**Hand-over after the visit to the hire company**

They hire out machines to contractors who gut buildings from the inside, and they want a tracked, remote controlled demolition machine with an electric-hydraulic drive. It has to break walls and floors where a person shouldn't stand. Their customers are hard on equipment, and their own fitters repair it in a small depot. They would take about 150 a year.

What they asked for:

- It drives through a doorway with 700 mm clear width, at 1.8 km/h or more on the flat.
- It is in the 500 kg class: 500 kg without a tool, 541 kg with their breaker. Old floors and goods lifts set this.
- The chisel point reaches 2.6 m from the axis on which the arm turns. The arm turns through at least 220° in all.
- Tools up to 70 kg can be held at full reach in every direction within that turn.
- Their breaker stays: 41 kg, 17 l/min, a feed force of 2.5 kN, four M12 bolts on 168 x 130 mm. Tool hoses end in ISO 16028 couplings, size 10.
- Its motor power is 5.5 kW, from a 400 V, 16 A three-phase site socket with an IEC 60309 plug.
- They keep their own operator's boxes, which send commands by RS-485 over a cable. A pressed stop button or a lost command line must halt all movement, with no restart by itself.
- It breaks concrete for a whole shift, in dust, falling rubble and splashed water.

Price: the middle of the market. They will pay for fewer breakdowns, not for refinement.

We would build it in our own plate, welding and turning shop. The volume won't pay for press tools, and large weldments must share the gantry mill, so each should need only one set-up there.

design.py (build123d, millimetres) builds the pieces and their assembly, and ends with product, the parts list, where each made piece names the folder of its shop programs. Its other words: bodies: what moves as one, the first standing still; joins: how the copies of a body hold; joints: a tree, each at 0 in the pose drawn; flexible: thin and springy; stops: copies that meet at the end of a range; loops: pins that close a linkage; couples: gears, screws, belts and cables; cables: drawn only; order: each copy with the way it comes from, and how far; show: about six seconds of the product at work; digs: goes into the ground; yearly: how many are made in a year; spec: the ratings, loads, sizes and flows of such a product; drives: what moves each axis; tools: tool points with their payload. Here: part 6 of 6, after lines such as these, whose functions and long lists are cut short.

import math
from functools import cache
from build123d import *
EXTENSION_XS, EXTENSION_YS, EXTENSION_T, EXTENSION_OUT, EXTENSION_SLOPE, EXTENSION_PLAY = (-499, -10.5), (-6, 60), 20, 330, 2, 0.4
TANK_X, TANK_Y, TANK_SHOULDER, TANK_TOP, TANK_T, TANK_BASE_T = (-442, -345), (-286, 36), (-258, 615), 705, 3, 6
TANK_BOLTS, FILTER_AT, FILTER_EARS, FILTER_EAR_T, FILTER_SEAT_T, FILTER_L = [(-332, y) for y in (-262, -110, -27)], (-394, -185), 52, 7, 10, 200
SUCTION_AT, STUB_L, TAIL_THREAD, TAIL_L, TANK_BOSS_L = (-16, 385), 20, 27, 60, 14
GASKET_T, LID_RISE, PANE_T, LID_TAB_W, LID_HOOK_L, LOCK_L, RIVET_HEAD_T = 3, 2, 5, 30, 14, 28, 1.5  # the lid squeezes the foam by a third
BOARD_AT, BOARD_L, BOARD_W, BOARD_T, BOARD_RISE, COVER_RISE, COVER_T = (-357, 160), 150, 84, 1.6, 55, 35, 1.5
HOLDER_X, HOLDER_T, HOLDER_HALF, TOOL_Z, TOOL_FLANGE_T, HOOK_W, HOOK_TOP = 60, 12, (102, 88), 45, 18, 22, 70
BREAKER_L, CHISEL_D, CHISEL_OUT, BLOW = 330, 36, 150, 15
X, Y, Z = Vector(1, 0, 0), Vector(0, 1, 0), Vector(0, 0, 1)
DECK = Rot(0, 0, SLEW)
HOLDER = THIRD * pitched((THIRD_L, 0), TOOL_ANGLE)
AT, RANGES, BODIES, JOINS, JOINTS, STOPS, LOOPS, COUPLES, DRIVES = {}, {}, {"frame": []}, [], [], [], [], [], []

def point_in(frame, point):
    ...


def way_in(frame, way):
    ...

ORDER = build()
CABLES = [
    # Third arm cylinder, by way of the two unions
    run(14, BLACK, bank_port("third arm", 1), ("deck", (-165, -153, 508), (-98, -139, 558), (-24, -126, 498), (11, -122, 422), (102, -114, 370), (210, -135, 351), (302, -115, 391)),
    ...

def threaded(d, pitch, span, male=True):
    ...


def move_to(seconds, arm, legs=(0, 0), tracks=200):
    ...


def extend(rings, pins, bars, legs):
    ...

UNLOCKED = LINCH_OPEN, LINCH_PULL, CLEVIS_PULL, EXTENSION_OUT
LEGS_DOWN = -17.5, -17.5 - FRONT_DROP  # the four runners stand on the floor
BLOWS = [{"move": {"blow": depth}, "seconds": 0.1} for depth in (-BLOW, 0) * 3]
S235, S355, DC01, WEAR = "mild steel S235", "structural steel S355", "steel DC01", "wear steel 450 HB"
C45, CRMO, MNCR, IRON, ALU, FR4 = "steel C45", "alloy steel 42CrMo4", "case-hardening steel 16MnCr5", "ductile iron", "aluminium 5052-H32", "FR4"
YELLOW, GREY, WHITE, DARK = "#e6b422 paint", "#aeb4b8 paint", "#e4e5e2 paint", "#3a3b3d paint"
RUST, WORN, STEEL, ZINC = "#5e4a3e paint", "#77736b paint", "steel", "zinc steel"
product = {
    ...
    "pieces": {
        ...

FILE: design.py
        "Main breaker": {"bought": "motor-protective circuit breaker 3-pole, overload release 10-16 A, for top-hat rail", "material": "pa6", "finish": "#d5d5d0 plastic", "grams": 340},
        "Earth terminals": {"bought": "protective earth terminals, four bridged, 4 mm2, spring-loaded screws, for top-hat rail", "material": "pa6", "finish": "#7fa52b plastic", "grams": 75},
        "Hour meter": {"bought": "hour meter 24 V, round 46, M40 x 1.5", "material": "abs", "finish": "black plastic", "grams": 60, "threads": threaded(40, 1.5, (0, -14))},
        "Panel nut M40": {"bought": "panel nut M40 x 1.5", "material": "brass", "finish": "nickel", "threads": threaded(40, 1.5, (0, 5), False)},
        "Phase switch": {"bought": "rotary cam switch 1-0-2, handle and 52 plate, M22 x 1.5", "material": "pa6", "finish": "#3b3b38 plastic", "grams": 40, "threads": threaded(22, 1.5, (0, -14))},
        "Switch block": {"bought": "contact block of the cam switch, reversing, 3-pole 20 A, with its ring nut M22 x 1.5", "material": "pa6", "finish": "#3b3b38 plastic", "grams": 120, "threads": threaded(22, 1.5, (0, 14), False)},
        "Control socket": {"bought": "control cable socket, 12-pole, keyed, M16 x 1.5", "material": "brass", "finish": "#404040 paint", "grams": 30, "threads": threaded(16, 1.5, (0, -12))},
        "Panel nut M16": {"bought": "panel nut M16 x 1.5", "material": "brass", "finish": "nickel", "threads": threaded(16, 1.5, (0, 4), False)},
        "Box lock": {"bought": "slotted lid lock, head 22 with sealing washer, M10 x 28, tapered point 6", "material": "steel", "finish": "chrome", "grams": 29, "threads": threaded(10, 1.5, (0, -LOCK_L))},
        "Toggle switch": {"bought": "toggle switch, spring return, with rubber boot, 24 V 3 A, M12 x 1", "material": "brass", "finish": "#303030 rubber", "grams": 20, "threads": threaded(12, 1, (0, -12))},
        "Panel nut M12": {"bought": "panel nut M12 x 1", "material": "brass", "finish": "nickel", "threads": threaded(12, 1, (0, 3), False)},
        "Pilot lamp": {"bought": "pilot lamp, LED 24 V, M8 x 0.75", "material": "brass", "finish": "chrome", "grams": 6, "threads": threaded(8, 0.75, (0, -12))},
        "Panel nut M8": {"bought": "panel nut M8 x 0.75", "material": "brass", "finish": "nickel", "threads": threaded(8, 0.75, (0, 2.5), False)},
        "Long standoff": {"bought": "hexagon standoff M3 x 55, male and female", "material": "brass", "finish": "nickel", "threads": threaded(3, 0.5, (0, -5)) + threaded(3, 0.5, (BOARD_RISE, BOARD_RISE - 8), False)},
        "Valve driver board": {"folder": "valve_driver_board", "material": FR4, "finish": "green"},
        "Short standoff": {"bought": "hexagon standoff M3 x 35, male and female", "material": "brass", "finish": "nickel", "threads": threaded(3, 0.5, (0, -5)) + threaded(3, 0.5, (COVER_RISE, COVER_RISE - 8), False)},
        "Pan screw M3x6": {"bought": "ISO7045 M3x6"},
        "Board cover": {"folder": "board_cover", "material": ALU, "finish": "aluminium"},
        "Rivet nut": {"bought": "short blind rivet nut M10, flat head 19", "material": "steel", "finish": ZINC, "grams": 8, "threads": threaded(10, 1.5, (RIVET_HEAD_T, -14), False)},
        "Lid gasket": {"bought": "self-adhesive oil-proof NBR foam tape 3 thick, laid as a frame", "material": "foam", "finish": "black rubber", "grams": 8},
        "Box lid": {"folder": "box_lid", "material": DC01, "finish": WHITE},
        "Lid pane": {"bought": "machine-guard glazing, polycarbonate V0, 5 thick, cut to size", "material": "pc", "finish": "clear", "grams": 378},
    },
    "bodies": BODIES,
    "joins": JOINS,
    "joints": JOINTS,
    "stops": STOPS,
    "loops": LOOPS,
    "couples": COUPLES,
    "drives": DRIVES,
    # The rating holds all round with both stabilisers down and the four extension legs out; with the legs in, full reach is for work over a stabiliser
    "tools": [{"on": "Holder plate-1", "at": point_in(HOLDER, (HOLDER_X + HOLDER_T + BREAKER_L / 2, 0, TOOL_Z)), "payload_kg": 70}],
    "digs": ["Breaker chisel-1"],
    "cables": CABLES,
    "order": ORDER,
    "show": [
        move_to(0.8, (0, 0, 0, 0, 0)),
        *[extend(*UNLOCKED[:k], *[0] * (4 - k)) for k in (1, 2, 3, 4)],
        *[extend(*UNLOCKED[:k], *[0] * (3 - k), EXTENSION_OUT) for k in (2, 1, 0)],
        move_to(0.8, (0, 0, 15, -10, 0), legs=LEGS_DOWN),
        move_to(1.2, (80, -25, 45, -48, 0), legs=LEGS_DOWN),
        move_to(0.5, (80, -32, 39.7, -50, 0), legs=LEGS_DOWN),
        *BLOWS,
        move_to(1.4, (125, 0, 72, 5, -35), legs=LEGS_DOWN),
        *BLOWS,
        move_to(1.4, (0, 0, 0, 0, 0), legs=LEGS_DOWN),
    ],
    "spec": {
        "grams": 541000,
        "volts": 400,
        "watts": 5500,
        "flows": [{"of": "hydraulic oil", "bar": 0.3, "bore": 19, "in": point_in(DECK, (*FILTER_AT, TANK_TOP + FILTER_SEAT_T - FILTER_L - 12)),  # from the return filter under the baffle to the suction hose
                   "out": point_in(DECK, (TANK_X[1] + STUB_L + TAIL_L - 3, *SUCTION_AT))}],
        "loads": [{"on": "Holder plate-1", "newtons": 2500, "way": way_in(HOLDER, -X)}],  # the breaker's feed force
    },
}
